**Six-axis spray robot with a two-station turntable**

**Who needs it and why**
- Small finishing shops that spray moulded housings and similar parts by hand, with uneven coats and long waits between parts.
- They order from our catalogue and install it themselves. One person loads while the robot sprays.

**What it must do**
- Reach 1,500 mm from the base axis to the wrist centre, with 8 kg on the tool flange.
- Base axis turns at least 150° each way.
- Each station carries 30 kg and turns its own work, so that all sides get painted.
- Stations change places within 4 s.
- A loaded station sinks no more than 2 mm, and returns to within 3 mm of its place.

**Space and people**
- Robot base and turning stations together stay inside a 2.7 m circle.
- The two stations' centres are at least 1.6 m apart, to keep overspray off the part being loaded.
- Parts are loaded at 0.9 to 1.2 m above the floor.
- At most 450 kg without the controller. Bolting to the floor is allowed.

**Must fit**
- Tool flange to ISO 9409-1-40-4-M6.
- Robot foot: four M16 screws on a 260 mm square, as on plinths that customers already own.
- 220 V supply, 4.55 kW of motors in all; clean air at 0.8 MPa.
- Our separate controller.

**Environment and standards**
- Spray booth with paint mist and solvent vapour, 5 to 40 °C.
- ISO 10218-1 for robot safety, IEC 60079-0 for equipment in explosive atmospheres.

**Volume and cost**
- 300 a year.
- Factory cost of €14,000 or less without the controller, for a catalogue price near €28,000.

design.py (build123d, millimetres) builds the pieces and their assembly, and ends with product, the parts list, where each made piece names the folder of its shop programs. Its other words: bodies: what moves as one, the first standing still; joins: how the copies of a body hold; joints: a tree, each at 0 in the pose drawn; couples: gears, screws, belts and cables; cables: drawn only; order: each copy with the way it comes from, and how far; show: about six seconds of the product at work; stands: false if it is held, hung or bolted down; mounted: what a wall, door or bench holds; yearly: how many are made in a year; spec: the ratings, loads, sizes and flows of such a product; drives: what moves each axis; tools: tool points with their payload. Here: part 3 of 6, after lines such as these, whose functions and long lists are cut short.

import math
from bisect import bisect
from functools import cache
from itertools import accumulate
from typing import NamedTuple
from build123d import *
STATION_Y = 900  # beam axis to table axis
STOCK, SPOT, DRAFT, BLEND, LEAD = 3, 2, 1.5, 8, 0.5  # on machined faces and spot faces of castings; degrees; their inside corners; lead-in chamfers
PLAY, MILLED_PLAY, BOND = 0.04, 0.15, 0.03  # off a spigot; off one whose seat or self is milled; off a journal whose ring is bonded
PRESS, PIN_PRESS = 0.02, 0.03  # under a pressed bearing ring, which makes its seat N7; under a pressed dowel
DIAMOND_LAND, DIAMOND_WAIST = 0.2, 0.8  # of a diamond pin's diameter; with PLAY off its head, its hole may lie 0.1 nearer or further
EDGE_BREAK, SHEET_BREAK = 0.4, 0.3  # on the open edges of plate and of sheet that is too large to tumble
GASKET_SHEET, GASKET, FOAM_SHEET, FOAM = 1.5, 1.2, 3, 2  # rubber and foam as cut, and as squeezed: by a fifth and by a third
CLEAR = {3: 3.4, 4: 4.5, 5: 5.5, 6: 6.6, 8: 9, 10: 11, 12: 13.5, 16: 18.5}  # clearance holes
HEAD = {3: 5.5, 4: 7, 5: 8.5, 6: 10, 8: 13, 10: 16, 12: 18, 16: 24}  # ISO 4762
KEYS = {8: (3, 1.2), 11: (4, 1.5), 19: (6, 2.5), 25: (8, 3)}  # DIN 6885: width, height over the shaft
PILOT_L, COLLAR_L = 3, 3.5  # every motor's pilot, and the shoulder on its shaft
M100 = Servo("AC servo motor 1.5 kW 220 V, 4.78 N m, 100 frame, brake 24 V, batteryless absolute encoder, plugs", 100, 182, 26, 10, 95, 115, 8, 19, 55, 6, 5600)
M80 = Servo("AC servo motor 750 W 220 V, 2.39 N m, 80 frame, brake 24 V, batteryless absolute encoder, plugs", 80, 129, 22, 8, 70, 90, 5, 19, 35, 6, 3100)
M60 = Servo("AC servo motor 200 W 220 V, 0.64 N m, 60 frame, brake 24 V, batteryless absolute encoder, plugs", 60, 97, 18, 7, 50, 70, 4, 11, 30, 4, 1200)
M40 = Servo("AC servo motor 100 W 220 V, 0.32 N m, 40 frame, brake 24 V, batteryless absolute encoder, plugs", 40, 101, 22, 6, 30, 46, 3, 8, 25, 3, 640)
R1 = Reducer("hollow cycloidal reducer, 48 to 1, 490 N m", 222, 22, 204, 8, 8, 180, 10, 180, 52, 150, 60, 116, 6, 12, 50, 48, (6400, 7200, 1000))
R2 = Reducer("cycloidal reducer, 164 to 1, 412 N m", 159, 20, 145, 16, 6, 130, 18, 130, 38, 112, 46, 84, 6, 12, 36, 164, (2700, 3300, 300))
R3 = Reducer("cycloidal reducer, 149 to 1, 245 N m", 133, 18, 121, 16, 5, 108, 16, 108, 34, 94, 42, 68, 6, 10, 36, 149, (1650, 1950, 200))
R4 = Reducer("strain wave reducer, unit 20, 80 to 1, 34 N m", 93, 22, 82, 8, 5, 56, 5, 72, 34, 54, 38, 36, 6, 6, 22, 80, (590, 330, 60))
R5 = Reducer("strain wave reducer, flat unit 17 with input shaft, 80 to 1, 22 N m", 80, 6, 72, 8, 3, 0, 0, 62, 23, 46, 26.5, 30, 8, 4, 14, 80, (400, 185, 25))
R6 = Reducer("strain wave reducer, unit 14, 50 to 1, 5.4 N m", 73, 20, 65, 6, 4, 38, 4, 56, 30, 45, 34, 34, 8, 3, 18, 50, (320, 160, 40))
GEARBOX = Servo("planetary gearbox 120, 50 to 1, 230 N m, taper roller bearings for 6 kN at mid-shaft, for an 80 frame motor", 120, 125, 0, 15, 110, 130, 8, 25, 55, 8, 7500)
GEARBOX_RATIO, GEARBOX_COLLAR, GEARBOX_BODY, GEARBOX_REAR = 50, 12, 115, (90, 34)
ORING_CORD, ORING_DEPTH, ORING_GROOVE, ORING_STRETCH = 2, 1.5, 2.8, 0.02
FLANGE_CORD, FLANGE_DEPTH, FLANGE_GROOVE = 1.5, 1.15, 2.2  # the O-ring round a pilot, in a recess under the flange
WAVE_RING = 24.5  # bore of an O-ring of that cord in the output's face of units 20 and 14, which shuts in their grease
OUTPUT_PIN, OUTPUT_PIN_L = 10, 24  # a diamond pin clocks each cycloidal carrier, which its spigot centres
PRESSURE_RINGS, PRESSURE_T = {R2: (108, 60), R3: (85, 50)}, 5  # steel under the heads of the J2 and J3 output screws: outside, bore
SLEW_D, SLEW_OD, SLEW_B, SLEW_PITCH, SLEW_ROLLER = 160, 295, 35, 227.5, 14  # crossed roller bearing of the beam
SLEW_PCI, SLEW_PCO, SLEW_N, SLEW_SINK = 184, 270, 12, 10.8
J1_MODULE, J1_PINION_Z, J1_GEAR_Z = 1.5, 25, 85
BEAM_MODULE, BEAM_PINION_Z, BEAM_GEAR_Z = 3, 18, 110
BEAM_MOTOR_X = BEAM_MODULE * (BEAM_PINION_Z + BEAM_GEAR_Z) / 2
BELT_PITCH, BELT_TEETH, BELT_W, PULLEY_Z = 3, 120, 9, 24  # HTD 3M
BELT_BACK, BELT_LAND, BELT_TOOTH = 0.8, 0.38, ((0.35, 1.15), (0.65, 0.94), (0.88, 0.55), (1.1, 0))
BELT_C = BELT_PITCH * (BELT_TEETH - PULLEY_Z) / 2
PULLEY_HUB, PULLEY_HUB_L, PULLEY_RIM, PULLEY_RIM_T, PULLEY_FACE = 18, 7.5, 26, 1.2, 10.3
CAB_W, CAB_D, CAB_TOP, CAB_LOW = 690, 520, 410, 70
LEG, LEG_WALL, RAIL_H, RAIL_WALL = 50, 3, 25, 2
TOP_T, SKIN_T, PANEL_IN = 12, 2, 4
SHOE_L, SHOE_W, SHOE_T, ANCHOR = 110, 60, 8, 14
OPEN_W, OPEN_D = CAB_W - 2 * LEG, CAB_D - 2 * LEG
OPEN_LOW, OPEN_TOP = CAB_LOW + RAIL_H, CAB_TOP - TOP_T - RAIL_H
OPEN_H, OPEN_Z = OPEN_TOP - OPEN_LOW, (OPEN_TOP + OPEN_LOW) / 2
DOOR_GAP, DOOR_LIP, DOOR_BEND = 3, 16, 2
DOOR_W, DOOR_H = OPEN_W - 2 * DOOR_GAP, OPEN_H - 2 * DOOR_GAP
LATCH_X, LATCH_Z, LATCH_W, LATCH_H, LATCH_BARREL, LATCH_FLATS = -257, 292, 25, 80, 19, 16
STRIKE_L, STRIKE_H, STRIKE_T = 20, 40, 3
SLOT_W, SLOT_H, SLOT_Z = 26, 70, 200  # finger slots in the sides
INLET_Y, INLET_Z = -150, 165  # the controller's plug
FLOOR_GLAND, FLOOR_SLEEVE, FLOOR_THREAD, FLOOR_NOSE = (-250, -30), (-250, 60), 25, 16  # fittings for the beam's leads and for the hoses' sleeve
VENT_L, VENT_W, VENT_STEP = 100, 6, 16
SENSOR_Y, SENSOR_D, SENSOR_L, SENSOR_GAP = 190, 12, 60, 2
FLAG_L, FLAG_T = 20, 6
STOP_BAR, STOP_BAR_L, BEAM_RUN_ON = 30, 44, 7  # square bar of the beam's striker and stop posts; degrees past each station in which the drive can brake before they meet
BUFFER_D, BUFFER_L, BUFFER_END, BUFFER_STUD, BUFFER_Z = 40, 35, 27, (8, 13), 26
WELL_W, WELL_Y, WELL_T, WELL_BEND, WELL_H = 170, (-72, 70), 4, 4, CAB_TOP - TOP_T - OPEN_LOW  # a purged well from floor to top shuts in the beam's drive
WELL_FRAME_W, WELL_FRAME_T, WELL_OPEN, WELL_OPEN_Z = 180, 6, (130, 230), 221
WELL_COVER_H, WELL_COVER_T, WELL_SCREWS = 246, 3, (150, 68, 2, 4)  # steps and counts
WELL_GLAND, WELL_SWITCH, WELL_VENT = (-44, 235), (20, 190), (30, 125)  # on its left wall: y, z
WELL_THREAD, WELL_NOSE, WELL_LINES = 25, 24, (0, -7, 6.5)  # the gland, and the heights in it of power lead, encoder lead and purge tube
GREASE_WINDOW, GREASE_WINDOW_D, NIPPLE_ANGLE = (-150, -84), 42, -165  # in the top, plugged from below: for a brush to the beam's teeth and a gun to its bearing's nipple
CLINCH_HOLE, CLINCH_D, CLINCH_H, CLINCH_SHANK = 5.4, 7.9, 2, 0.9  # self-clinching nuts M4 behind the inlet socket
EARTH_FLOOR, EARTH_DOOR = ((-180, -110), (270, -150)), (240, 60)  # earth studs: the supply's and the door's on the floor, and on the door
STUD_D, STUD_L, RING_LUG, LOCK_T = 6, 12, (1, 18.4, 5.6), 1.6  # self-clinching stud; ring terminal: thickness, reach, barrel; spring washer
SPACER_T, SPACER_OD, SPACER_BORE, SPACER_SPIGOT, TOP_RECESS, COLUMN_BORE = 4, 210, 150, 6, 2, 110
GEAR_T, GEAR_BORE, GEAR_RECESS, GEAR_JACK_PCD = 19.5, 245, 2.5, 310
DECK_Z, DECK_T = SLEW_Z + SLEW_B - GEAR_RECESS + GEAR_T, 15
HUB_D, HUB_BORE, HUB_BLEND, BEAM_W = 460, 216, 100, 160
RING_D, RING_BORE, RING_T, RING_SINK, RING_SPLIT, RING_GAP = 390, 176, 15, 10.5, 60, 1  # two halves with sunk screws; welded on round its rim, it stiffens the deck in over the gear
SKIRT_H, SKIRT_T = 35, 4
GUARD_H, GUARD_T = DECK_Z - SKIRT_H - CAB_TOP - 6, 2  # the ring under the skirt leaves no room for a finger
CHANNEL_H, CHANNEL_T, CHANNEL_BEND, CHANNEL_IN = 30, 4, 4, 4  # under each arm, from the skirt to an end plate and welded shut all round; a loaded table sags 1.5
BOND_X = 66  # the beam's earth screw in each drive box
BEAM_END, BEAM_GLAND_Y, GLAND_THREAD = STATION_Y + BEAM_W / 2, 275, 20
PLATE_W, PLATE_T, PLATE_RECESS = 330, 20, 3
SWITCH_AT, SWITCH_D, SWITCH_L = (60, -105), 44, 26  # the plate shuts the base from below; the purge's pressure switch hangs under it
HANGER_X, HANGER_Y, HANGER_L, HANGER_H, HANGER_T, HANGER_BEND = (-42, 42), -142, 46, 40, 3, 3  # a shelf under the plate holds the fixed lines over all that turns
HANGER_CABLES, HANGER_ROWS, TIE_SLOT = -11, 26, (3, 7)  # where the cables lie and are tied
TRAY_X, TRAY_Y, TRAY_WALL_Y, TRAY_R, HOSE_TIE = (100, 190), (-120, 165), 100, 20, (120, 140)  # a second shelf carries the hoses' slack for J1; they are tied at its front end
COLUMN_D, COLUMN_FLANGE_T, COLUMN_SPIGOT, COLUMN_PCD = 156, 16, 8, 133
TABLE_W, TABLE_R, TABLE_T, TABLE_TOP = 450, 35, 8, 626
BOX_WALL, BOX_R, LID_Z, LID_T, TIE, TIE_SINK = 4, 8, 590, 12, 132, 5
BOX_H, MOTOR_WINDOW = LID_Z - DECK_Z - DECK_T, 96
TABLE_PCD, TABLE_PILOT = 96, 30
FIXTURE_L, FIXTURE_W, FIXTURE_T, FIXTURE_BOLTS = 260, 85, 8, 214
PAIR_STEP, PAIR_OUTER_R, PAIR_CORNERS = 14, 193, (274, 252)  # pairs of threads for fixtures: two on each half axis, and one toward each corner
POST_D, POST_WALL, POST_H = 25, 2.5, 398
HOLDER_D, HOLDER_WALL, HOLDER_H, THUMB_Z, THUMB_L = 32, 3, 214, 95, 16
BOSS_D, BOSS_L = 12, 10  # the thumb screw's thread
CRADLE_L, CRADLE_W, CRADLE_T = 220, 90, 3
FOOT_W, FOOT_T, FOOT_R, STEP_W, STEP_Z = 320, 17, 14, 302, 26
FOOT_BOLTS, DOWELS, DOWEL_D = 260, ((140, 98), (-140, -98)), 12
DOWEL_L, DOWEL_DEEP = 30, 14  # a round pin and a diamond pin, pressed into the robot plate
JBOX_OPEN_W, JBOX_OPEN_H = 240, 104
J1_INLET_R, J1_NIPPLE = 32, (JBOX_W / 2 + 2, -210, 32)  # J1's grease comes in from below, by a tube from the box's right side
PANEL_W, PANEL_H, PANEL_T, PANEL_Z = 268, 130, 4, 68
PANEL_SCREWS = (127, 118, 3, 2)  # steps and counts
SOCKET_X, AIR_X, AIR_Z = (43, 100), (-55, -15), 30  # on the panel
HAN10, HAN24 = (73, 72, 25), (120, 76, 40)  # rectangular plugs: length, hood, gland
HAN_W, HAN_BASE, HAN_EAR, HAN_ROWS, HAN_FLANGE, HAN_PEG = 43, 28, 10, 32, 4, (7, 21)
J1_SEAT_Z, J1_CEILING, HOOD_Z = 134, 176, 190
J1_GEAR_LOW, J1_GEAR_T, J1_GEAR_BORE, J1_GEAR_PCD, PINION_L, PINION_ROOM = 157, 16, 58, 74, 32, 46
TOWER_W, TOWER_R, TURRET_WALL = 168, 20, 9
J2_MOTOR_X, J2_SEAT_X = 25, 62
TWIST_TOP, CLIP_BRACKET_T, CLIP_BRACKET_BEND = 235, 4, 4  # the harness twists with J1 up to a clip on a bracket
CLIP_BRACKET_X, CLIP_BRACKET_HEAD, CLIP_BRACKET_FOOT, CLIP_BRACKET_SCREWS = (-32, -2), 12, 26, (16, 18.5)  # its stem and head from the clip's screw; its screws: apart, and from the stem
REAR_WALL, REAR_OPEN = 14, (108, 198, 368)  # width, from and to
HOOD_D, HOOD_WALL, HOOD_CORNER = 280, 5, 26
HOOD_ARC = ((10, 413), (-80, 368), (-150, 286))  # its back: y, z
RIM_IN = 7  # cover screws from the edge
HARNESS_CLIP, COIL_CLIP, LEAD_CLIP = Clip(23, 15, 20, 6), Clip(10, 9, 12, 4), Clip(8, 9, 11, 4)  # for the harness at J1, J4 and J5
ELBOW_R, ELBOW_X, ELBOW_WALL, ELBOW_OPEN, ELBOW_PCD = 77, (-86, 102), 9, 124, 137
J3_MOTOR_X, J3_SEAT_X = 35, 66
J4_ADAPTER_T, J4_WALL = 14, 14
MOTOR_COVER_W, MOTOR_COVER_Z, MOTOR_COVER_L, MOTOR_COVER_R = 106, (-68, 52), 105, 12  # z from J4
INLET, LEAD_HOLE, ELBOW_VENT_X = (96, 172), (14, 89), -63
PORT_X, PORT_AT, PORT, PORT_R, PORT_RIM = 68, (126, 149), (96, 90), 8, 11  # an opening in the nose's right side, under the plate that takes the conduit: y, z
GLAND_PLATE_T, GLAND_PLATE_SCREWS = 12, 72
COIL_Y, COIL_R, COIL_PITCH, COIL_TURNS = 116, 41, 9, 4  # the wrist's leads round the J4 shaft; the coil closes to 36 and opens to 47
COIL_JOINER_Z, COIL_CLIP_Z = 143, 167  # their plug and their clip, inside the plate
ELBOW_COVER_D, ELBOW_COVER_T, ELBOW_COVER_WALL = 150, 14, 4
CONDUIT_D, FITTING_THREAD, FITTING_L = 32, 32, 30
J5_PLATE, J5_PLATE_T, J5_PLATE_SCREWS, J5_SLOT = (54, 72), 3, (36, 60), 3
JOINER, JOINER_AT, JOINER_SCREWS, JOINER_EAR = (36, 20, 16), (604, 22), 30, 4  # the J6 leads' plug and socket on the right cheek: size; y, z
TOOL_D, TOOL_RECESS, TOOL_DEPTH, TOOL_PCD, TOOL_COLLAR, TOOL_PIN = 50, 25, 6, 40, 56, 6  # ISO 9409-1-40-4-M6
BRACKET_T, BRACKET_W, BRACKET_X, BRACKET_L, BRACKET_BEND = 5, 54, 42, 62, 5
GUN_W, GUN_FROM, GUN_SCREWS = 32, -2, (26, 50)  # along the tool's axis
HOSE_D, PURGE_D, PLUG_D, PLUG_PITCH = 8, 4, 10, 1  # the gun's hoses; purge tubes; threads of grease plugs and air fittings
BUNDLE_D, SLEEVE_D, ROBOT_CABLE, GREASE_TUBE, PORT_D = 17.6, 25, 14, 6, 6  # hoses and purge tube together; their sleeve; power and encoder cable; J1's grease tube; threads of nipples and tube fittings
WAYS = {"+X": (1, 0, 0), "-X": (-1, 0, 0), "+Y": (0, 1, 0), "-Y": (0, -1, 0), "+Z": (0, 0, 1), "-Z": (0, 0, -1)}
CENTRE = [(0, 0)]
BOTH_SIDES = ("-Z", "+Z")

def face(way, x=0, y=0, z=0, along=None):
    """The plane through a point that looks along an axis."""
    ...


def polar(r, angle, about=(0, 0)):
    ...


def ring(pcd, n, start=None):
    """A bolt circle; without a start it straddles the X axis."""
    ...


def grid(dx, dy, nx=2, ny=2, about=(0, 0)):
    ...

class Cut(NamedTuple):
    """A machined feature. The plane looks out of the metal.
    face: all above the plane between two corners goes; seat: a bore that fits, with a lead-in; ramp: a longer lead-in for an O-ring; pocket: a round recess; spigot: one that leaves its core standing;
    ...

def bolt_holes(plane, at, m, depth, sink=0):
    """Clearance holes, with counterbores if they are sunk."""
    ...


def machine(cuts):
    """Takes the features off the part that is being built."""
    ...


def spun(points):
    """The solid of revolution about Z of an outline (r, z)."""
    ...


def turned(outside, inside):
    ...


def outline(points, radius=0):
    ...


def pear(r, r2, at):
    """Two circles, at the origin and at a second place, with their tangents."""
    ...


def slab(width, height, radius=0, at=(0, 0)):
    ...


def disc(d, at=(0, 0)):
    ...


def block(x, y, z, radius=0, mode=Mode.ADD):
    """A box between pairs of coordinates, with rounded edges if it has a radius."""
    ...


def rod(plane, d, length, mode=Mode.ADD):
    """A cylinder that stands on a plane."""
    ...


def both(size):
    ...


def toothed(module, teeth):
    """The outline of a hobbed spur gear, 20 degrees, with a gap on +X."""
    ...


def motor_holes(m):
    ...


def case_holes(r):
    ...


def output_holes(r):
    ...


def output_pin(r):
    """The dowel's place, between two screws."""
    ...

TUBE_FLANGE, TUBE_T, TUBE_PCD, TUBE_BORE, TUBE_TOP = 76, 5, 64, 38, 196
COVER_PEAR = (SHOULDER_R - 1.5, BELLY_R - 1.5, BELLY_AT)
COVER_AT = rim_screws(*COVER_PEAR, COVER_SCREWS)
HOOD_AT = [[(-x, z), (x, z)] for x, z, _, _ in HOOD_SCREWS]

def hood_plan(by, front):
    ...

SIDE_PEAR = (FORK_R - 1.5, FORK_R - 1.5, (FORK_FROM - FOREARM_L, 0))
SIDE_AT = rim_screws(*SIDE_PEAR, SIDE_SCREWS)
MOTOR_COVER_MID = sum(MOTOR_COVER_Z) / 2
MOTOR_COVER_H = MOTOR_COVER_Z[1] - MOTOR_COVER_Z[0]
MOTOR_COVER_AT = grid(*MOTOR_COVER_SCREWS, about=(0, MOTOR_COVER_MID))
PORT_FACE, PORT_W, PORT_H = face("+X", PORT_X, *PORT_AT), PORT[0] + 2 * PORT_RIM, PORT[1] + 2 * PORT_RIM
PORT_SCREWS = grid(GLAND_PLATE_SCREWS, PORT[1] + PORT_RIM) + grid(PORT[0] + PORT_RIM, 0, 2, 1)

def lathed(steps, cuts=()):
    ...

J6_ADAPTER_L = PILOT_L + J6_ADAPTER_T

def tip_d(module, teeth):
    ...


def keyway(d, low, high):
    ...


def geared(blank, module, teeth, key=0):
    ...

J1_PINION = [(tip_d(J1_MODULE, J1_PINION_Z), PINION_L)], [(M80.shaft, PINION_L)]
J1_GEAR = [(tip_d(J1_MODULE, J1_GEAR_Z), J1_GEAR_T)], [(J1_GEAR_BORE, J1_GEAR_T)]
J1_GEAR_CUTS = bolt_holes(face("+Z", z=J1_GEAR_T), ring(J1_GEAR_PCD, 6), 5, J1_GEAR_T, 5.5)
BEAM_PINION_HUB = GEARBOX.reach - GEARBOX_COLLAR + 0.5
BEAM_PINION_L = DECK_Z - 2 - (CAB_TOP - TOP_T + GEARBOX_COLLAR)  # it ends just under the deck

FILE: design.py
BEAM_PINION = [(44, BEAM_PINION_L - GEAR_T), (tip_d(BEAM_MODULE, BEAM_PINION_Z), BEAM_PINION_L)], [(GEARBOX.shaft, BEAM_PINION_HUB), (30, BEAM_PINION_L)]
BEAM_GEAR_JACKS = Cut("drill", face("-Z"), ring(GEAR_JACK_PCD, 4), 5.5, GEAR_T)
BEAM_GEAR_CUTS = [BEAM_GEAR_JACKS, Cut("seat", face("-Z"), CENTRE, SLEW_OD, GEAR_RECESS, GEAR_BORE),
                  Cut("tap", face("-Z", z=GEAR_RECESS), ring(SLEW_PCO, 2 * SLEW_N, 0), 10, GEAR_T - GEAR_RECESS)]


def make_j1_pinion():
    return geared(lathed(J1_PINION), J1_MODULE, J1_PINION_Z, M80.shaft)


def make_j1_gear():
    return geared(lathed(J1_GEAR, J1_GEAR_CUTS), J1_MODULE, J1_GEAR_Z)


def make_beam_pinion():
    return geared(lathed(BEAM_PINION), BEAM_MODULE, BEAM_PINION_Z, GEARBOX.shaft)


def make_beam_gear():
    with BuildPart() as part:
        extrude(toothed(BEAM_MODULE, BEAM_GEAR_Z), amount=GEAR_T, dir=(0, 0, 1))
        rod(face("+Z"), GEAR_BORE, GEAR_T, Mode.SUBTRACT)
        machine(BEAM_GEAR_CUTS)
    return part.part


# ================================================================ flat pieces: a blank cut by laser, then its drilled holes
def plate(blank, thickness, cuts=(), broken=()):
    """broken: the sides, "+Z" or "-Z", on which the outline's edge is broken."""
    with BuildPart() as part:
        extrude(blank, amount=thickness, dir=(0, 0, 1))
        for side in broken:
            chamfer(part.faces().sort_by(Axis((0, 0, 0), WAYS[side]))[-1].outer_wire().edges(), EDGE_BREAK)
        machine(cuts)
    return part.part


def pierced(shape, *openings):
    """An outline less its openings: sketches, or pairs of a diameter and its places."""
    with BuildSketch() as sketch:
        add(shape)
        for opening in openings:
            if isinstance(opening, tuple):
                with Locations(*opening[1]):
                    Circle(opening[0] / 2, mode=Mode.SUBTRACT)
            else:
                add(opening, mode=Mode.SUBTRACT)
    return sketch.sketch


def slot(length, width, at, angle=0):
    with BuildSketch() as sketch:
        with Locations(at):
            SlotOverall(length, width, rotation=angle)
    return sketch.sketch


def tapped(thickness, at, m, pitch=0):
    return Cut("tap", face("+Z", z=thickness), at, m, thickness, pitch=pitch)


def drilled(thickness, at, m):
    return Cut("drill", face("+Z", z=thickness), at, CLEAR[m], thickness)


def socket_holes(han, at):
    return grid(HAN_ROWS, han[0] + HAN_EAR, about=at)


def socket_opening(han, at):
    return slab(HAN_W - 8, han[0] - 10, 3, at)


SENSORS = [(0, SENSOR_Y), (0, -SENSOR_Y)]

TOP_CUTS = [drilled(TOP_T, ring(SLEW_PCI, SLEW_N // 2, 0), 10), tapped(TOP_T, [polar(GEARBOX.pcd / 2, a, (BEAM_MOTOR_X, 0)) for a in range(45, 360, 90)], GEARBOX.screw),
            tapped(TOP_T, SENSORS, SENSOR_D, 1)]
TOP_SEATS = [Cut("seat", face("+Z", z=TOP_T), CENTRE, SPACER_OD, TOP_RECESS, COLUMN_BORE),  # these two fix the centres of the beam's gears
             Cut("seat", face("+Z", z=TOP_T), [(BEAM_MOTOR_X, 0)], GEARBOX.pilot, TOP_T + 0.3, GEARBOX.pilot - 2 * STOCK)]


def top_blank():
    return pierced(slab(CAB_W, CAB_D, 4), *[(seat.cored, seat.at) for seat in TOP_SEATS], (GREASE_WINDOW_D, [GREASE_WINDOW]))


def make_cabinet_top():
    return plate(top_blank(), TOP_T, TOP_CUTS + TOP_SEATS, BOTH_SIDES)


def shoe_blank():
    return pierced(slab(SHOE_L, SHOE_W, 5, ((SHOE_L - SHOE_W) / 2, 0)), (ANCHOR, [(SHOE_L - SHOE_W + 5, 0)]), (10, CENTRE))


def make_shoe():
    return plate(shoe_blank(), SHOE_T)


def panel(blank, cuts=()):
    """A sheet that is welded in all round; the edges of its openings are broken."""
    with BuildPart() as part:
        extrude(blank, amount=SKIN_T, dir=(0, 0, 1))
        chamfer([edge for side in part.faces().filter_by(Axis.Z) for opening in side.inner_wires() for edge in opening.edges()], SHEET_BREAK)
        machine(cuts)
    return part.part


def side_blank():
    return pierced(slab(OPEN_D, OPEN_H), slot(SLOT_H, SLOT_W, (0, SLOT_Z - OPEN_Z), 90))


def make_right_panel():
    return panel(side_blank())


INLET_AT = (INLET_Y, INLET_Z - OPEN_Z)
LEFT_PANEL_CUTS = [Cut("drill", face("+Z", z=SKIN_T), socket_holes(HAN24, INLET_AT), CLINCH_HOLE, SKIN_T)]


def left_blank():
    return pierced(side_blank(), socket_opening(HAN24, INLET_AT))


def make_left_panel():
    return panel(left_blank(), LEFT_PANEL_CUTS)


def back_blank():
    return pierced(slab(OPEN_W, OPEN_H), *[slot(VENT_L, VENT_W, p) for p in grid(1.5 * VENT_L, VENT_STEP, 3, 5)])


def make_back_panel():
    return panel(back_blank())


FLOOR_CUTS = [Cut("drill", face("+Z", z=SKIN_T), list(EARTH_FLOOR), STUD_D, SKIN_T)]


def floor_blank():
    return pierced(slab(OPEN_W, OPEN_D), (FLOOR_THREAD + 0.4, [FLOOR_GLAND, FLOOR_SLEEVE]))


def make_cabinet_floor():
    return plate(floor_blank(), SKIN_T, FLOOR_CUTS)


def strike_blank():
    return slab(STRIKE_L, STRIKE_H, 1)


def make_door_strike():
    return plate(strike_blank(), STRIKE_T)


WELL_Z = OPEN_LOW + WELL_H / 2
WELL_FRAME_CUTS = [tapped(WELL_FRAME_T, grid(*WELL_SCREWS), 5)]


def well_frame_blank():
    return pierced(slab(WELL_FRAME_W, WELL_H, 0, (0, WELL_Z - WELL_OPEN_Z)), slab(*WELL_OPEN, 6))


def make_well_frame():
    return plate(well_frame_blank(), WELL_FRAME_T, WELL_FRAME_CUTS)


def well_cover_blank():
    return pierced(slab(WELL_W, WELL_COVER_H, 6), (CLEAR[5], grid(*WELL_SCREWS)))


def make_well_cover():
    return plate(well_cover_blank(), WELL_COVER_T)


STATIONS = [(0, -STATION_Y), (0, STATION_Y)]
DECK_CUTS = [drilled(DECK_T, ring(SLEW_PCO, SLEW_N), 10), tapped(DECK_T, [p for at in STATIONS for p in grid(TIE, TIE, about=at)], 8),
             tapped(DECK_T, grid(0, 2 * BEAM_GLAND_Y, 1), GLAND_THREAD, 1.5), tapped(DECK_T, [(BOND_X, -STATION_Y), (-BOND_X, STATION_Y)], STUD_D)]


def deck_blank():
    with BuildSketch() as sketch:
        Circle(HUB_D / 2)
        RectangleRounded(BEAM_W, 2 * BEAM_END, BOX_R)
        fillet([v for v in sketch.vertices() if abs(v.Y) < HUB_D / 2 and abs(abs(v.X) - BEAM_W / 2) < 0.1], HUB_BLEND)
    return pierced(sketch.sketch, (HUB_BORE, CENTRE), *[slab(MOTOR_WINDOW, MOTOR_WINDOW, 10, at) for at in STATIONS])


def make_beam_deck():
    return plate(deck_blank(), DECK_T, DECK_CUTS, BOTH_SIDES)


HUB_RING_CUTS = bolt_holes(face("+Z", z=RING_T), ring(SLEW_PCO, SLEW_N)[:SLEW_N // 2], 10, RING_T, RING_SINK)


def hub_ring_blank():
    return pierced(disc(RING_D), (RING_BORE, CENTRE), slab(2 * RING_D, RING_D, 0, (0, (RING_GAP - RING_D) / 2)))


def make_hub_ring():
    return plate(hub_ring_blank(), RING_T, HUB_RING_CUTS, ["+Z"])


PLATE_BOLTS = tapped(PLATE_T, grid(FOOT_BOLTS, FOOT_BOLTS), 16)
ROBOT_PLATE_CUTS = [Cut("seat", face("-Z"), CENTRE, COLUMN_D, PLATE_RECESS), *bolt_holes(face("+Z", z=PLATE_T), ring(COLUMN_PCD, 8), 10, PLATE_T - PLATE_RECESS, 10.5),
                    Cut("ream", face("+Z", z=PLATE_T), list(DOWELS), DOWEL_D - PIN_PRESS, DOWEL_DEEP), tapped(PLATE_T, [SWITCH_AT], PLUG_D, PLUG_PITCH), PLATE_BOLTS]


def robot_plate_blank():
    return slab(PLATE_W, PLATE_W, FOOT_R)


def make_robot_plate():
    return plate(robot_plate_blank(), PLATE_T, ROBOT_PLATE_CUTS, BOTH_SIDES)


LID_CUTS = [Cut("seat", face("-Z"), CENTRE, R4.body, LID_T, R4.body - 2), Cut("tap", face("-Z"), case_holes(R4), R4.screw, LID_T),
            *bolt_holes(face("+Z", z=LID_T), grid(TIE, TIE), 8, LID_T, TIE_SINK)]


def lid_blank():
    return pierced(slab(BEAM_W, BEAM_W, BOX_R), (R4.body - 2, CENTRE))


def make_box_lid():
    return plate(lid_blank(), LID_T, LID_CUTS)


CSK_D = 13.6  # for ISO 10642 M6
TABLE_THREADS = [*[p for r in (FIXTURE_BOLTS / 2, PAIR_OUTER_R) for step in (0, PAIR_STEP) for p in ring(2 * (r + step), 4, 0)], *[p for at in grid(*PAIR_CORNERS) for p in grid(0, PAIR_STEP, 1, 2, at)]]
TABLE_CUTS = [drilled(TABLE_T, ring(TABLE_PCD, 4), 6), Cut("sink", face("+Z", z=TABLE_T), ring(TABLE_PCD, 4), CSK_D, CSK_D / 2), tapped(TABLE_T, TABLE_THREADS, 8)]
TABLE_MOUTHS = [Cut("sink", plane, TABLE_THREADS, 8 + 2 * EDGE_BREAK, 4 + EDGE_BREAK) for plane in (face("-Z"), face("+Z", z=TABLE_T))]


def table_blank():
    return pierced(slab(TABLE_W, TABLE_W, TABLE_R), (TABLE_PILOT - 9.6, CENTRE))


def make_table():
    return plate(table_blank(), TABLE_T, TABLE_CUTS + TABLE_MOUTHS, BOTH_SIDES)


def fixture_blank():
    return pierced(slab(FIXTURE_L, FIXTURE_W, 2), (CLEAR[8], grid(FIXTURE_BOLTS, 0, 2, 1)), (10, CENTRE))


def make_fixture_plate():
    return plate(fixture_blank(), FIXTURE_T)


def cradle_blank():
    return slab(CRADLE_L, CRADLE_W, 10)


def make_cradle():
    return plate(cradle_blank(), CRADLE_T)


PANEL_CUTS = [tapped(PANEL_T, [p for x in SOCKET_X for p in socket_holes(HAN10, (x, 0))], 4)]


def panel_blank():
    return pierced(slab(PANEL_W, PANEL_H, 3), (CLEAR[5], grid(*PANEL_SCREWS)), (PLUG_D + 0.4, [(x, AIR_Z) for x in AIR_X]),
                   *[socket_opening(HAN10, (x, 0)) for x in SOCKET_X])


def make_connector_panel():
    return plate(panel_blank(), PANEL_T, PANEL_CUTS)


def in_port(y, z):
    """A place on the elbow, as the gland plate's inside sees it."""
    return y - PORT_AT[0], PORT_AT[1] - z


GLAND_PLATE_CUTS = [Cut("tap", face("-Z"), [in_port(*INLET)], FITTING_THREAD, GLAND_PLATE_T, pitch=1.5), Cut("drill", face("-Z"), PORT_SCREWS, CLEAR[4], GLAND_PLATE_T),
                    Cut("tap", face("-Z"), grid(JOINER_SCREWS, 0, 2, 1, in_port(COIL_Y, COIL_JOINER_Z)), 3, 7.5),
                    Cut("tap", face("-Z"), [in_port(COIL_Y + COIL_CLIP.reach, COIL_CLIP_Z)], COIL_CLIP.screw, 7.5)]


def gland_plate_blank():
    return slab(PORT_W, PORT_H, PORT_R + PORT_RIM)


def make_gland_plate():
    return plate(gland_plate_blank(), GLAND_PLATE_T, GLAND_PLATE_CUTS)


J5_PLATE_CUTS = [tapped(J5_PLATE_T, motor_holes(M40), M40.screw)]


def j5_plate_blank():
    return pierced(slab(*J5_PLATE, 4), (M40.pilot + 0.2, CENTRE), *[slot(CLEAR[4] + J5_SLOT, CLEAR[4], p) for p in grid(*J5_PLATE_SCREWS)])


def make_j5_motor_plate():
    return plate(j5_plate_blank(), J5_PLATE_T, J5_PLATE_CUTS)


def pressure_ring_blank(r):
    outside, bore = PRESSURE_RINGS[r]
    return pierced(disc(outside), (bore, CENTRE))


def pressure_ring_cuts(r):
    return [drilled(PRESSURE_T, output_holes(r), r.out_screw)]


def make_j2_pressure_ring():
    return plate(pressure_ring_blank(R2), PRESSURE_T, pressure_ring_cuts(R2))


def make_j3_pressure_ring():
    return plate(pressure_ring_blank(R3), PRESSURE_T, pressure_ring_cuts(R3))


# ---------------------------------------------------------------- gaskets
def rim_gasket(shape, screws, m, wide):
    r, r2, at = shape
    with BuildSketch() as sketch:
        add(pear(r, r2, at))
        add(pear(r - wide, r2 - wide, at), mode=Mode.SUBTRACT)
        with Locations(*[p for p, _ in screws]):
            Circle(RIM_IN - 1.5)
            Circle(CLEAR[m] / 2, mode=Mode.SUBTRACT)
    return sketch.sketch


def shoulder_gasket_blank():
    return rim_gasket(COVER_PEAR, COVER_AT, 5, 13)


def side_gasket_blank():
    return rim_gasket(SIDE_PEAR, SIDE_AT, 4, 7)


def elbow_gasket_blank():
    return pierced(disc(ELBOW_COVER_D), (ELBOW_OPEN, CENTRE), (CLEAR[4], ring(ELBOW_PCD, 6)))


def motor_gasket_blank():
    return pierced(slab(MOTOR_COVER_W, MOTOR_COVER_H, MOTOR_COVER_R, (0, MOTOR_COVER_MID)), (R4.od + 3, CENTRE), slab(30, 30, 6, (0, MOTOR_COVER_Z[0] + 18)), (CLEAR[6], MOTOR_COVER_AT))


def panel_gasket_blank():
    return pierced(slab(PANEL_W, PANEL_H, 3), slab(JBOX_OPEN_W + 2, JBOX_OPEN_H + 2, 6), (CLEAR[5], grid(*PANEL_SCREWS)))


def gland_gasket_blank():
    return pierced(gland_plate_blank(), slab(*PORT, PORT_R), (CLEAR[4], PORT_SCREWS))


def well_seal_blank():
    return pierced(well_cover_blank(), slab(*WELL_OPEN, 6))


def tube_gasket_blank():
    return pierced(disc(TUBE_FLANGE), (R1.centre + 0.6, CENTRE), (CLEAR[5], ring(TUBE_PCD, 4)), (PORT_D, [(J1_INLET_R, 0)]))


def hood_gasket_blank():
    low, top = HOOD_Z, HOOD_ARC[0][1] - 4
    with BuildSketch() as sketch:
        add(slab(TOWER_W, 2 * (top - low), TOWER_R, (0, low)))
        add(slab(2 * TOWER_W, top - low, 0, (0, (top + low) / 2)), mode=Mode.INTERSECT)
    return pierced(sketch.sketch, slab(REAR_OPEN[0], 2 * (REAR_OPEN[2] - low), 12, (0, low)), (CLEAR[6], HOOD_AT[0] + HOOD_AT[1]))


def hood_seal_blank():
    return pierced(hood_plan(0, -GASKET_SHEET), hood_plan(HOOD_WALL + 2, 0))


def make_shoulder_gasket():
    return plate(shoulder_gasket_blank(), GASKET_SHEET)


def make_side_gasket():
    return plate(side_gasket_blank(), GASKET_SHEET)


def make_elbow_gasket():
    return plate(elbow_gasket_blank(), GASKET_SHEET)


def make_motor_gasket():
    return plate(motor_gasket_blank(), GASKET_SHEET)


def make_panel_gasket():
    return plate(panel_gasket_blank(), GASKET_SHEET)


def make_gland_gasket():
    return plate(gland_gasket_blank(), GASKET_SHEET)


def make_well_seal():
    return plate(well_seal_blank(), FOAM_SHEET)


def make_tube_gasket():
    return plate(tube_gasket_blank(), GASKET_SHEET)


def make_hood_gasket():
    return plate(hood_gasket_blank(), GASKET_SHEET)


def make_hood_seal():
    return plate(hood_seal_blank(), FOAM_SHEET)


# ================================================================ bent sheet
def flange(plane, edge, length, height, thickness, radius):
    """A bend of 90 degrees with its leg. On the plane, u runs out along the web to the leg's outer face at edge, v up."""
    outer, start = radius + thickness, edge - radius - thickness
    with BuildPart() as part:
        with BuildSketch(plane):
            with BuildLine():
                RadiusArc((start, 0), (edge, outer), -outer)
                Polyline((edge, outer), (edge, height), (edge - thickness, height), (edge - thickness, outer))
                RadiusArc((edge - thickness, outer), (start, thickness), radius)
                Line((start, thickness), (start, 0))
            make_face()
        extrude(amount=length / 2, both=True)
    add(part.part)


def folded(web, flanges, height, thickness, radius, cuts=()):
    """A web with flanges folded up: each is (angle of its way out, start, distance to its outer face, length)."""
    with BuildPart() as part:
        extrude(web, amount=thickness, dir=(0, 0, 1))
        for angle, at, edge, length in flanges:
            flange(Plane((*at, 0), x_dir=(*polar(1, angle), 0), z_dir=(*polar(1, angle - 90), 0)), edge, length, height, thickness, radius)
        machine(cuts)
    return part.part


DOOR_WEB = (DOOR_W - 2 * (DOOR_BEND + SKIN_T), DOOR_H - 2 * (DOOR_BEND + SKIN_T))
DOOR_LATCH_AT = (LATCH_X, OPEN_Z - LATCH_Z)
DOOR_CUTS = [Cut("drill", face("+Z", z=SKIN_T), [EARTH_DOOR], STUD_D, SKIN_T)]
RELIEF = 2  # at the corners of pans
DOOR_FLANGES = [(angle, (0, 0), (DOOR_W, DOOR_H)[k % 2] / 2, DOOR_WEB[1 - k % 2] - 2 * RELIEF) for k, angle in ((0, 0), (2, 180), (1, 90), (3, 270))]


def latch_hole():
    with BuildSketch() as sketch:
        with Locations(DOOR_LATCH_AT):
            Circle(LATCH_BARREL / 2 + 0.2)
            Rectangle(LATCH_FLATS + 0.4, LATCH_W, mode=Mode.INTERSECT)
    return sketch.sketch


def door_web():
    return pierced(slab(*DOOR_WEB), latch_hole())


def make_door():
    return folded(door_web(), DOOR_FLANGES, DOOR_LIP, SKIN_T, DOOR_BEND, DOOR_CUTS)


WELL_DEEP, WELL_WEB = WELL_Y[1] - WELL_Y[0], WELL_W - 2 * (WELL_BEND + WELL_T)
WELL_FLANGES = [(angle, (0, 0), WELL_W / 2, WELL_H) for angle in (0, 180)]
WELL_CUTS = [Cut("tap", face("-X", -WELL_W / 2), [(z - WELL_Z, y - WELL_Y[1]) for y, z in at], d, WELL_T, pitch=pitch)
             for at, d, pitch in (([WELL_GLAND], WELL_THREAD, 1.5), ([WELL_SWITCH, WELL_VENT], PLUG_D, PLUG_PITCH))]


def well_web():
    return slab(WELL_WEB, WELL_H)


def make_motor_well():
    return folded(well_web(), WELL_FLANGES, WELL_DEEP, WELL_T, WELL_BEND, WELL_CUTS)


CHANNEL_W, CHANNEL_END = BEAM_W - 2 * CHANNEL_IN, BEAM_END - CHANNEL_IN - CHANNEL_T
CHANNEL_WEB = CHANNEL_W - 2 * (CHANNEL_BEND + CHANNEL_T)
CHANNEL_FROM = math.sqrt(HUB_D ** 2 - CHANNEL_WEB ** 2) / 2  # where the web's edges meet the skirt
CHANNEL_FLANGES = [(angle, (0, (CHANNEL_FROM + CHANNEL_END) / 2), CHANNEL_W / 2, CHANNEL_END - CHANNEL_FROM) for angle in (0, 180)]


def channel_web():
    """Its inner end is cut to the skirt; the origin is the beam's axis."""
    return pierced(slab(CHANNEL_WEB, CHANNEL_END, 0, (0, CHANNEL_END / 2)), (HUB_D, CENTRE))


def make_beam_channel():
    return folded(channel_web(), CHANNEL_FLANGES, CHANNEL_H, CHANNEL_T, CHANNEL_BEND)


def channel_end_blank():
    return pierced(slab(CHANNEL_W, 2 * CHANNEL_H, CHANNEL_BEND + CHANNEL_T), slab(2 * CHANNEL_W, 2 * CHANNEL_H, 0, (0, -CHANNEL_H)))


def make_channel_end():
    return plate(channel_end_blank(), CHANNEL_T)


HANGER_FLANGES = [(180, (0, 0), -HANGER_X[0], HANGER_L)]
CABLE_TIES = grid(0, HANGER_ROWS, 1, 2, (HANGER_CABLES, 0))
TRAY_FLANGES = [(180, (0, (TRAY_Y[0] + TRAY_WALL_Y) / 2), -TRAY_X[0], TRAY_WALL_Y - TRAY_Y[0])]


def shelf(x, y):
    """The flat of a shelf, whose wall stands at the lesser x."""
    start = x[0] + HANGER_BEND + HANGER_T
    return slab(x[1] - start, y[1] - y[0], 0, ((x[1] + start) / 2, sum(y) / 2))


def hanger_web():
    return pierced(shelf(HANGER_X, both(HANGER_L)), *[slab(*TIE_SLOT, 0, p) for at in CABLE_TIES for p in grid(2 * ROBOT_CABLE + TIE_SLOT[0], 0, 2, 1, at)])


def make_cable_hanger():
    return folded(hanger_web(), HANGER_FLANGES, HANGER_H, HANGER_T, HANGER_BEND)


def tray_web():
    with BuildSketch() as sketch:
        add(shelf(TRAY_X, TRAY_Y))
        fillet(sketch.vertices().group_by(Axis.X)[-1], TRAY_R)
    return pierced(sketch.sketch, *[slab(*TIE_SLOT[::-1], 0, p) for p in grid(0, BUNDLE_D + TIE_SLOT[0], 1, 2, HOSE_TIE)])


def make_hose_tray():
    return folded(tray_web(), TRAY_FLANGES, HANGER_H, HANGER_T, HANGER_BEND)


CLIP_BRACKET_H = TWIST_TOP - HOOD_Z
CLIP_BRACKET_FLANGES = [(270, (sum(CLIP_BRACKET_X) / 2, 0), CLIP_BRACKET_H, CLIP_BRACKET_X[1] - CLIP_BRACKET_X[0])]
CLIP_BRACKET_CUTS = [tapped(CLIP_BRACKET_T, CENTRE, HARNESS_CLIP.screw),
                     Cut("drill", face("-Y", sum(CLIP_BRACKET_X) / 2, -CLIP_BRACKET_H, CLIP_BRACKET_SCREWS[1]), grid(CLIP_BRACKET_SCREWS[0], 0, 2, 1), CLEAR[5], CLIP_BRACKET_T)]


def clip_bracket_web():
    """A stem beside the cable tube, and a head that reaches over it."""
    (left, right), head, low = CLIP_BRACKET_X, CLIP_BRACKET_HEAD, CLIP_BRACKET_BEND + CLIP_BRACKET_T - CLIP_BRACKET_H
    with BuildSketch() as sketch:
        add(outline([(left, low), (right, low), (right, -2 * head), (head, -head), (head, head), (left, head)]))
        fillet(sketch.vertices().sort_by(Axis.Y)[2:], head / 2)
    return sketch.sketch


def make_clip_bracket():
    return folded(clip_bracket_web(), CLIP_BRACKET_FLANGES, CLIP_BRACKET_FOOT, CLIP_BRACKET_T, CLIP_BRACKET_BEND, CLIP_BRACKET_CUTS)


def hoop(height, thickness):
    return plate(pierced(disc(HUB_D), (HUB_D - 2 * thickness, CENTRE)), height)


def make_hub_skirt():
    return hoop(SKIRT_H, SKIRT_T)


def make_gear_guard():
    with BuildPart() as part:
        add(hoop(GUARD_H, GUARD_T))
        chamfer(part.faces().sort_by(Axis.Z)[-1].edges(), SHEET_BREAK)
    return part.part


BRACKET_WEB = BRACKET_X - BRACKET_BEND - BRACKET_T
BRACKET_FLANGES = [(0, (0, 0), BRACKET_X, BRACKET_W)]
BRACKET_CUTS = [Cut("drill", face("+X", BRACKET_X), [(0, z) for z in GUN_SCREWS], CLEAR[6], BRACKET_T), Cut("ream", face("-Z"), ring(TOOL_PCD, 2), TOOL_PIN - PIN_PRESS, BRACKET_T)]


def bracket_web():
    with BuildSketch() as sketch:
        Circle(BRACKET_W / 2)
        Rectangle(BRACKET_WEB, BRACKET_W, align=(Align.MIN, Align.CENTER))
    return pierced(sketch.sketch, (CLEAR[6], ring(TOOL_PCD, 4)))


def make_gun_bracket():
    return folded(bracket_web(), BRACKET_FLANGES, BRACKET_L, BRACKET_T, BRACKET_BEND, BRACKET_CUTS)


# ================================================================ sawn tube, along z
LEG_L = CAB_TOP - TOP_T - SHOE_T


def box_tube(w, h, wall, r, length):
    return plate(pierced(slab(w, h, r), slab(w - 2 * wall, h - 2 * wall, r - wall)), length)


def make_leg():
    return box_tube(LEG, LEG, LEG_WALL, 1.5 * LEG_WALL, LEG_L)


def make_long_rail():
    return box_tube(LEG, RAIL_H, RAIL_WALL, 1.5 * RAIL_WALL, OPEN_W)


def make_short_rail():
    return box_tube(LEG, RAIL_H, RAIL_WALL, 1.5 * RAIL_WALL, OPEN_D)


def make_drive_box():
    return box_tube(BEAM_W, BEAM_W, BOX_WALL, BOX_R, BOX_H)


def make_sensor_flag():
    return plate(slab(FLAG_L, FLAG_L), FLAG_T)


def make_beam_striker():
    return plate(slab(STOP_BAR, STOP_BAR), STOP_BAR_L)


BUFFER_SEAT = Cut("tap", face("+Y", y=STOP_BAR / 2, z=BUFFER_Z), CENTRE, BUFFER_STUD[0], BUFFER_STUD[1] + 3)


def make_stop_post():
    return plate(slab(STOP_BAR, STOP_BAR), STOP_BAR_L, [BUFFER_SEAT])


def make_post():
    return plate(pierced(disc(POST_D), (POST_D - 2 * POST_WALL, CENTRE)), POST_H)


HOLDER_CUTS = [Cut("drill", face("+X", HOLDER_D / 2, z=THUMB_Z), CENTRE, BOSS_D, HOLDER_WALL + 2)]
BOSS_CUTS = [tapped(BOSS_L, CENTRE, 6)]


def make_work_holder():
    return plate(pierced(disc(HOLDER_D), (HOLDER_D - 2 * HOLDER_WALL, CENTRE)), HOLDER_H, HOLDER_CUTS)


def make_screw_boss():
    return plate(disc(BOSS_D), BOSS_L, BOSS_CUTS)


# ================================================================ bought parts, drawn simply to their sizes
def hexagon(plane, flats, length, mode=Mode.ADD):
    with BuildSketch() as sketch:
        RegularPolygon(flats / 2, 6, major_radius=False)
    add(plane.location * extrude(sketch.sketch, amount=length, dir=(0, 0, 1), mode=Mode.PRIVATE), mode=mode)


def holes(cuts):
    """The holes of a bought part: its threads end with their depth."""
    machine([cut._replace(kind="drill") for cut in cuts])


def sizes(name):
    return [float(v) for v in name.split()[1].lstrip("M").split("x")]


@cache
def make_screw(name):
    (d, length), kind = sizes(name), name.split()[0]
    r, key = d / 2, {3: 2.5, 4: 3, 5: 4, 6: 5, 8: 6, 10: 8, 12: 10, 16: 14}[d]
    shank = [(0, -length), (r - 0.1 * d, -length), (r, 0.1 * d - length)]
    with BuildPart() as part:
        if kind == "ISO4762":
            add(spun([*shank, (r, 0), (HEAD[d] / 2, 0), (HEAD[d] / 2, 0.9 * d), (HEAD[d] / 2 - 0.1 * d, d), (0, d)]))
            hexagon(face("-Z", z=d), key, 0.55 * d, Mode.SUBTRACT)
        elif kind == "ISO4017":
            add(spun([*shank, (r, 0), (0, 0)]))
            hexagon(face("+Z"), HEAD[d], 0.66 * d)
        else:  # ISO 10642 and ISO 4026 end at z = 0
            add(spun([*shank, *([(r, -0.62 * d), (1.12 * d, 0)] if kind == "ISO10642" else [(r, 0)]), (0, 0)]))
            hexagon(face("-Z"), r + (kind == "ISO10642"), 0.4 * d, Mode.SUBTRACT)
    return part.part


def make_washer(bore, d, thickness):
    return plate(pierced(disc(d), (bore, CENTRE)), thickness)


def make_nut(bore, flats, height):
    with BuildPart() as part:
        hexagon(face("+Z"), flats, height)
        rod(face("+Z"), bore, height, Mode.SUBTRACT)
    return part.part


def make_dowel(d, length):
    return turned([(d, length)], [(0, length)])

def make_diamond_pin(d, length, shank):
    """Round where it is pressed in. Its head bears on two lands only, across x; x points to the round pin or spigot that it works with."""
    head, land, waist = (d - PLAY) / 2, DIAMOND_LAND * d, DIAMOND_WAIST * d
    with BuildPart() as part:
        add(spun([(0, 0), (d / 2 - LEAD, 0), (d / 2, LEAD), (d / 2, shank), (head, shank), (head, length - 2 * LEAD), (head - LEAD, length), (0, length)]))
        with BuildSketch(Plane.XY.offset(shank)):
            Circle(d)
            add(outline([(waist / 2, 0), (land / 2, d / 2), (-land / 2, d / 2), (-waist / 2, 0), (-land / 2, -d / 2), (land / 2, -d / 2)]), mode=Mode.SUBTRACT)
        extrude(amount=length - shank, mode=Mode.SUBTRACT)
    return part.part


def make_oring(bore, cord=ORING_CORD):
    with BuildPart() as part:
        Torus((bore + cord) / 2, cord / 2)
    return part.part


def flange_ring_d(unit):
    """Bore of the O-ring round the pilot of a motor or a strain wave unit."""
    return unit.pilot + 1


def make_flange_oring(unit):
    return make_oring(flange_ring_d(unit), FLANGE_CORD)


def make_shaft_seal(d, od, w):
    """Type A, with its lip at the shaft's diameter."""
    r, h = d / 2, (od - d) / 2
    return spun([(r + a * h, b * w) for a, b in ((0.93, 0), (1, 0.1), (1, 0.9), (0.93, 1), (0.74, 1), (0.72, 0.28))]
                + [(r + a * w, b * w) for a, b in ((0.3, 0.28), (0.3, 0.95), (0.23, 0.95), (0, 0.72), (0.2, 0.28), (0.22, 0))])


def make_bearing_outer(d, od, b):
    mid, ball = (d + od) / 4, (od - d) / 8
    return spun([(mid + ball, 0), (od / 2 - 0.5, 0), (od / 2, 0.5), (od / 2, b - 0.5), (od / 2 - 0.5, b), (mid + ball, b), (mid + ball, b / 2 + ball), (mid + 1.4 * ball, b / 2), (mid + ball, b / 2 - ball)])


def make_bearing_inner(d, od, b):
    """The row of balls is drawn as one ridge on this ring."""
    mid, ball = (d + od) / 4, (od - d) / 8
    return spun([(mid - ball, 0), (d / 2 + 0.5, 0), (d / 2, 0.5), (d / 2, b - 0.5), (d / 2 + 0.5, b), (mid - ball, b), (mid - ball, b / 2 + ball), (mid + ball - 0.05, b / 2 + ball),
                 (mid + 1.4 * ball - 0.05, b / 2), (mid + ball - 0.05, b / 2 - ball), (mid - ball, b / 2 - ball)])


SLEW_THREADS = [Cut("tap", face("+Z", z=SLEW_B), ring(SLEW_PCI, SLEW_N, 0), 10, SLEW_B)]
SLEW_NIPPLE = Cut("tap", Plane((*polar(SLEW_OD / 2, NIPPLE_ANGLE), SLEW_B / 2), x_dir=WAYS["-Z"], z_dir=(*polar(1, NIPPLE_ANGLE), 0)), CENTRE, PORT_D, 8)


def make_slew_outer():
    p, h, c, r = SLEW_PITCH / 2 + 0.25, SLEW_ROLLER * 0.7, SLEW_B / 2, SLEW_OD / 2
    with BuildPart() as part:
        add(spun([(p, 0), (r - 1.5, 0), (r, 1.5), (r, SLEW_B - 1.5), (r - 1.5, SLEW_B), (p, SLEW_B), (p, c + h), (p + h, c), (p, c - h)]))
        holes([Cut("drill", face("-Z"), ring(SLEW_PCO, SLEW_N, 0), d, depth) for d, depth in ((17.5, SLEW_SINK), (CLEAR[10], SLEW_B))])
        holes([SLEW_NIPPLE, SLEW_NIPPLE._replace(d=3, depth=r - p)])
    return part.part


def make_slew_inner():
    p, h, c, r = SLEW_PITCH / 2, SLEW_ROLLER * 0.7, SLEW_B / 2, SLEW_D / 2
    with BuildPart() as part:
        add(spun([(r + 1.5, 0), (p - 0.25, 0), (p - 0.25, c - h), (p, c - h), (p + h, c), (p, c + h), (p - 0.25, c + h), (p - 0.25, SLEW_B), (r + 1.5, SLEW_B), (r, SLEW_B - 1.5), (r, 1.5)]))
        holes(SLEW_THREADS)
    return part.part


# ---------------------------------------------------------------- servo motors: the flange's face is z = 0, the shaft points up, the plugs look to +y
def lead_d(m):
    """Diameters of a motor's power and brake lead, and of its encoder lead."""
    return {100: (8, 5), 80: (7, 5), 60: (5, 5), 40: (4, 4)}[m.frame]


def outlet(m, k):
    """Where a lead leaves its plug, along the motor toward the flange."""
    return (2 * k - 1) * m.frame / 9, m.frame / 2 + lead_d(m)[k] / 2 + 0.5, m.cap - m.length + 6


def make_servo_case(m):
    head = HEAD[m.screw] + 2
    with BuildPart() as part:
        extrude(slab(m.frame, m.frame, m.frame / 8), amount=m.length - m.cap, dir=(0, 0, -1))
        with BuildSketch(Plane.XY.offset(-m.flange)):  # the corners are open for the screws
            with PolarLocations(m.pcd / 2 + head, 4, 45):
                SlotCenterToCenter(2 * head, head)
        extrude(amount=-m.length, mode=Mode.SUBTRACT)
        with Locations(face("+Z", z=-m.length).location):
            add(turned([(0.76 * m.frame, m.cap + 1)], [(0, m.cap + 1)]))
        add(spun([(0, 0), (m.pilot / 2, 0), (m.pilot / 2, PILOT_L - LEAD), (m.pilot / 2 - LEAD, PILOT_L), (0, PILOT_L)]))
        for k, d in enumerate(lead_d(m)):  # keyed plugs for power and brake, and for the encoder
            x, y, z = outlet(m, k)
            block((x - d, x + d), (m.frame / 4, y + d / 2 + 0.5), (4 - m.length, z), 1)
        holes([Cut("drill", face("+Z"), motor_holes(m), CLEAR[m.screw], m.flange), Cut("drill", face("+Z", z=PILOT_L), CENTRE, m.shaft + 6.2, PILOT_L + m.frame / 2 + 0.2)])
    return part.part


def shaft_thread(m):
    return [Cut("tap", face("+Z", z=m.reach), CENTRE, m.end_screw, 2.8 * m.end_screw)]


def make_servo_shaft(m, collar=COLLAR_L):
    r, (w, over) = m.shaft / 2, KEYS[m.shaft]
    with BuildPart() as part:
        add(spun([(0, -m.frame / 2), (r + 3, -m.frame / 2), (r + 3, collar), (r, collar), (r, m.reach - LEAD), (r - LEAD, m.reach), (0, m.reach)]))
        with BuildSketch(Plane.YZ.offset(r - 1)):  # its key, DIN 6885 A
            add(slot(m.reach - collar - 4, w, (0, (m.reach + collar) / 2), 90))
        extrude(amount=over + 1)
        holes(shaft_thread(m))
    return part.part


# ---------------------------------------------------------------- reducers: the flange's input side is z = 0, the output looks up
def oring_groove(d, z):
    add(spun([(d / 2 - ORING_DEPTH, z - ORING_GROOVE / 2), (d / 2 + 1, z - ORING_GROOVE / 2), (d / 2 + 1, z + ORING_GROOVE / 2), (d / 2 - ORING_DEPTH, z + ORING_GROOVE / 2)]), mode=Mode.SUBTRACT)


def face_groove(mean_d, wide, deep, z):
    add(spun([((mean_d + side * wide) / 2, z - down) for side, down in ((-1, 0), (1, 0), (1, deep), (-1, deep))]), mode=Mode.SUBTRACT)


def output_low(r):
    """Where the output begins inside the case: a cycloidal carrier reaches nearly through it."""
    return 5 - r.pilot_l if r in (R1, R2, R3) else 3


def make_reducer_case(r):
    with BuildPart() as part:
        with Locations((0, 0, -r.pilot_l)):
            steps = [(r.pilot, r.pilot_l)] * bool(r.pilot) + [(r.od, r.pilot_l + r.flange), (r.body, r.pilot_l + r.body_z)]
            add(turned(steps, [(J1_GEAR_PCD + 16 if r == R1 else r.centre, r.pilot_l + output_low(r) - 0.3), (r.out + 0.6, r.pilot_l + r.body_z)]))
        holes([Cut("drill", face("-Z"), case_holes(r), CLEAR[r.screw], r.flange)])
        if r in (R1, R2, R3):
            oring_groove(r.pilot, -r.pilot_l / 2)
    return part.part


def output_threads(r):
    return [Cut("tap", face("+Z", z=r.out_z), output_holes(r), r.out_screw, 2 * r.out_screw + 3)]


def face_ring_d(r):
    """Bore of the O-ring in a carrier's face, between its centre and its screws."""
    return {R1: 76, R2: 56, R3: 44}[r]


def make_reducer_output(r):
    high = r.out_z - output_low(r)
    with BuildPart() as part:
        with Locations((0, 0, output_low(r))):
            add(turned([(r.out, high)], [(J1_GEAR_BORE + 2.6, 13.7), (J1_GEAR_BORE + 8.6, 22.3), (J1_GEAR_BORE + 2.6, 30), (r.centre, high)] if r == R1 else [(r.centre, high)]))
        holes(output_threads(r))
        if r in (R1, R2, R3):
            face_groove(face_ring_d(r) + ORING_CORD, ORING_GROOVE, ORING_DEPTH, r.out_z)
            holes([Cut("ream", face("+Z", z=r.out_z), output_pin(r), OUTPUT_PIN - PIN_PRESS, OUTPUT_PIN_L / 2)])
        if r in (R4, R6):
            face_groove(WAVE_RING + FLANGE_CORD, FLANGE_GROOVE, FLANGE_DEPTH, r.out_z)
        if r == R1:  # the grease's way up through the carrier
            holes([Cut("drill", face("+Z", z=r.out_z), [(J1_INLET_R, 0)], PORT_D, high)])
    return part.part


INPUTS = {R2: (M100, J2_SEAT_X - J2_MOTOR_X, 18), R3: (M80, J3_SEAT_X - J3_MOTOR_X, 28), R4: (M60, J4_ADAPTER_T, 6), R6: (M40, J6_ADAPTER_L, 6)}  # motor, its face to the flange, screw's grip


def make_reducer_input(r):
    """The input gear or wave generator, keyed on the motor's shaft and screwed to its end; z = 0 is the motor's face."""
    m, _, grip = INPUTS[r]
    with BuildPart() as part:
        with Locations((0, 0, COLLAR_L + 1)):
            high = m.reach + grip - COLLAR_L - 1
            add(turned([(r.centre - 0.6, high)], [(m.shaft, high - grip), (CLEAR[m.end_screw], high)]))
        keyway(m.shaft, 0, m.reach)
    return part.part


J1_INPUT_THREADS = [Cut("tap", face("+Z"), ring(J1_GEAR_PCD, 6), 5, 12)]


def make_j1_input():
    """The hollow input of the J1 reducer; the centre gear seats on z = 0, and the band is its bearing."""
    low = J1_GEAR_LOW - J1_SEAT_Z + 24
    with BuildPart() as part:
        with Locations((0, 0, -low)):
            add(turned([(J1_GEAR_BORE + 2, 7), (J1_GEAR_BORE + 8, 15), (J1_GEAR_BORE + 2, low - 14), (J1_GEAR_PCD + 14, low), (J1_GEAR_BORE, low + 6)], [(R1.centre, low + 6)]))
        holes(J1_INPUT_THREADS)
    return part.part


J5_STUB = 21  # the J5 reducer's input shaft, out of its flange


def make_j5_input():
    w, over = KEYS[M40.shaft]
    with BuildPart() as part:
        with Locations((0, 0, -J5_STUB)):
            add(turned([(M40.shaft, J5_STUB - LEAD), (R5.centre - 0.6, J5_STUB + 16)], [(0, J5_STUB + 16)]))
        with BuildSketch(Plane.YZ.offset(M40.shaft / 2 - 1)):
            add(slot(J5_STUB - 5, w, (0, -J5_STUB / 2), 90))
        extrude(amount=over + 1)
    return part.part


GEARBOX_THREADS = [Cut("tap", face("-Z", z=-GEARBOX.length), motor_holes(M80), M80.screw, 15)]
COUPLING_D, COUPLING_L, COUPLING_SCREW_Z = 36, 60, 18
COUPLING_THREADS = [Cut("tap", face("+Y", y=COUPLING_D / 2, z=COUPLING_SCREW_Z), CENTRE, 6, (COUPLING_D - M80.shaft) / 2 + 1)]


def make_gearbox_case():
    g = GEARBOX
    with BuildPart() as part:
        for z, (square, high) in ((-g.flange, (g.frame, g.flange)), (-g.length, GEARBOX_REAR)):
            extrude(Pos(0, 0, z) * slab(square, square, 8), amount=high, dir=(0, 0, 1))
        rod(face("-Z"), GEARBOX_BODY, g.length - GEARBOX_REAR[1])
        add(spun([(0, 0), (g.pilot / 2, 0), (g.pilot / 2, 10 - LEAD), (g.pilot / 2 - LEAD, 10), (0, 10)]))
        back = face("-Z", z=-g.length)
        holes([*GEARBOX_THREADS, *bolt_holes(face("+Z"), motor_holes(g), g.screw, g.flange), Cut("drill", face("+Z", z=10), CENTRE, g.shaft + 6.2, g.length),
               Cut("drill", back, CENTRE, M80.pilot, PILOT_L + 1), Cut("drill", back, CENTRE, COUPLING_D + 0.6, COUPLING_L - 10), Cut("drill", face("+Y", y=g.frame / 2, z=COUPLING_SCREW_Z - g.length), CENTRE, 10, g.frame / 2)])
    return part.part


def make_gearbox_input():
    """The sun gear's sleeve; z = 0 is the motor's face."""
    end = GEARBOX.length - GEARBOX.frame / 2 - 0.5
    with BuildPart() as part:
        with Locations((0, 0, COLLAR_L)):
            add(turned([(COUPLING_D, COUPLING_L - 14), (GEARBOX.shaft + 5.6, end - COLLAR_L)], [(M80.shaft, M80.reach), (0, end - COLLAR_L)]))
        keyway(M80.shaft, 0, M80.reach)
        holes(COUPLING_THREADS)
    return part.part


# ---------------------------------------------------------------- J5 belt
PULLEY_R = PULLEY_Z * BELT_PITCH / (2 * math.pi)
PULLEY_L = PULLEY_HUB_L + 2 * PULLEY_RIM_T + PULLEY_FACE
PULLEY_THREADS = [Cut("tap", face("+Y", y=PULLEY_HUB / 2, z=PULLEY_HUB_L / 2), CENTRE, 4, PULLEY_HUB / 2)]


def make_pulley():
    with BuildPart() as part:
        rod(face("+Z"), PULLEY_HUB, PULLEY_HUB_L)
        for z in (PULLEY_HUB_L, PULLEY_L - PULLEY_RIM_T):
            rod(face("+Z", z=z), PULLEY_RIM, PULLEY_RIM_T)
        with BuildSketch(Plane.XY.offset(PULLEY_HUB_L + PULLEY_RIM_T)):
            Circle(PULLEY_R - BELT_LAND)
            with PolarLocations(PULLEY_R - BELT_LAND, PULLEY_Z):
                SlotOverall(2.6, 2.1, mode=Mode.SUBTRACT)
        extrude(amount=PULLEY_FACE)
        rod(face("+Z"), M40.shaft, PULLEY_L, Mode.SUBTRACT)
        keyway(M40.shaft, 0, PULLEY_L)
        holes(PULLEY_THREADS)
    return part.part


def on_belt(s, h):
    """The point s along the loop, clockwise from the top of the first pulley, and h outside the pitch line."""
    lap, s = divmod(s, BELT_PITCH * BELT_TEETH / 2)
    x, y = (s, PULLEY_R + h) if s < BELT_C else polar(PULLEY_R + h, 90 - math.degrees((s - BELT_C) / PULLEY_R), (BELT_C, 0))
    return (BELT_C - x, -y) if lap else (x, y)


def make_belt():
    tooth = [(-u, depth) for u, depth in BELT_TOOTH[::-2]] + list(BELT_TOOTH[1::2])
    teeth = outline([on_belt((k + 0.5) * BELT_PITCH + u, -BELT_LAND - depth) for k in range(BELT_TEETH) for u, depth in tooth])
    return plate(pierced(slot(BELT_C + 2 * (PULLEY_R + BELT_BACK), 2 * (PULLEY_R + BELT_BACK), (BELT_C / 2, 0)), teeth), BELT_W)
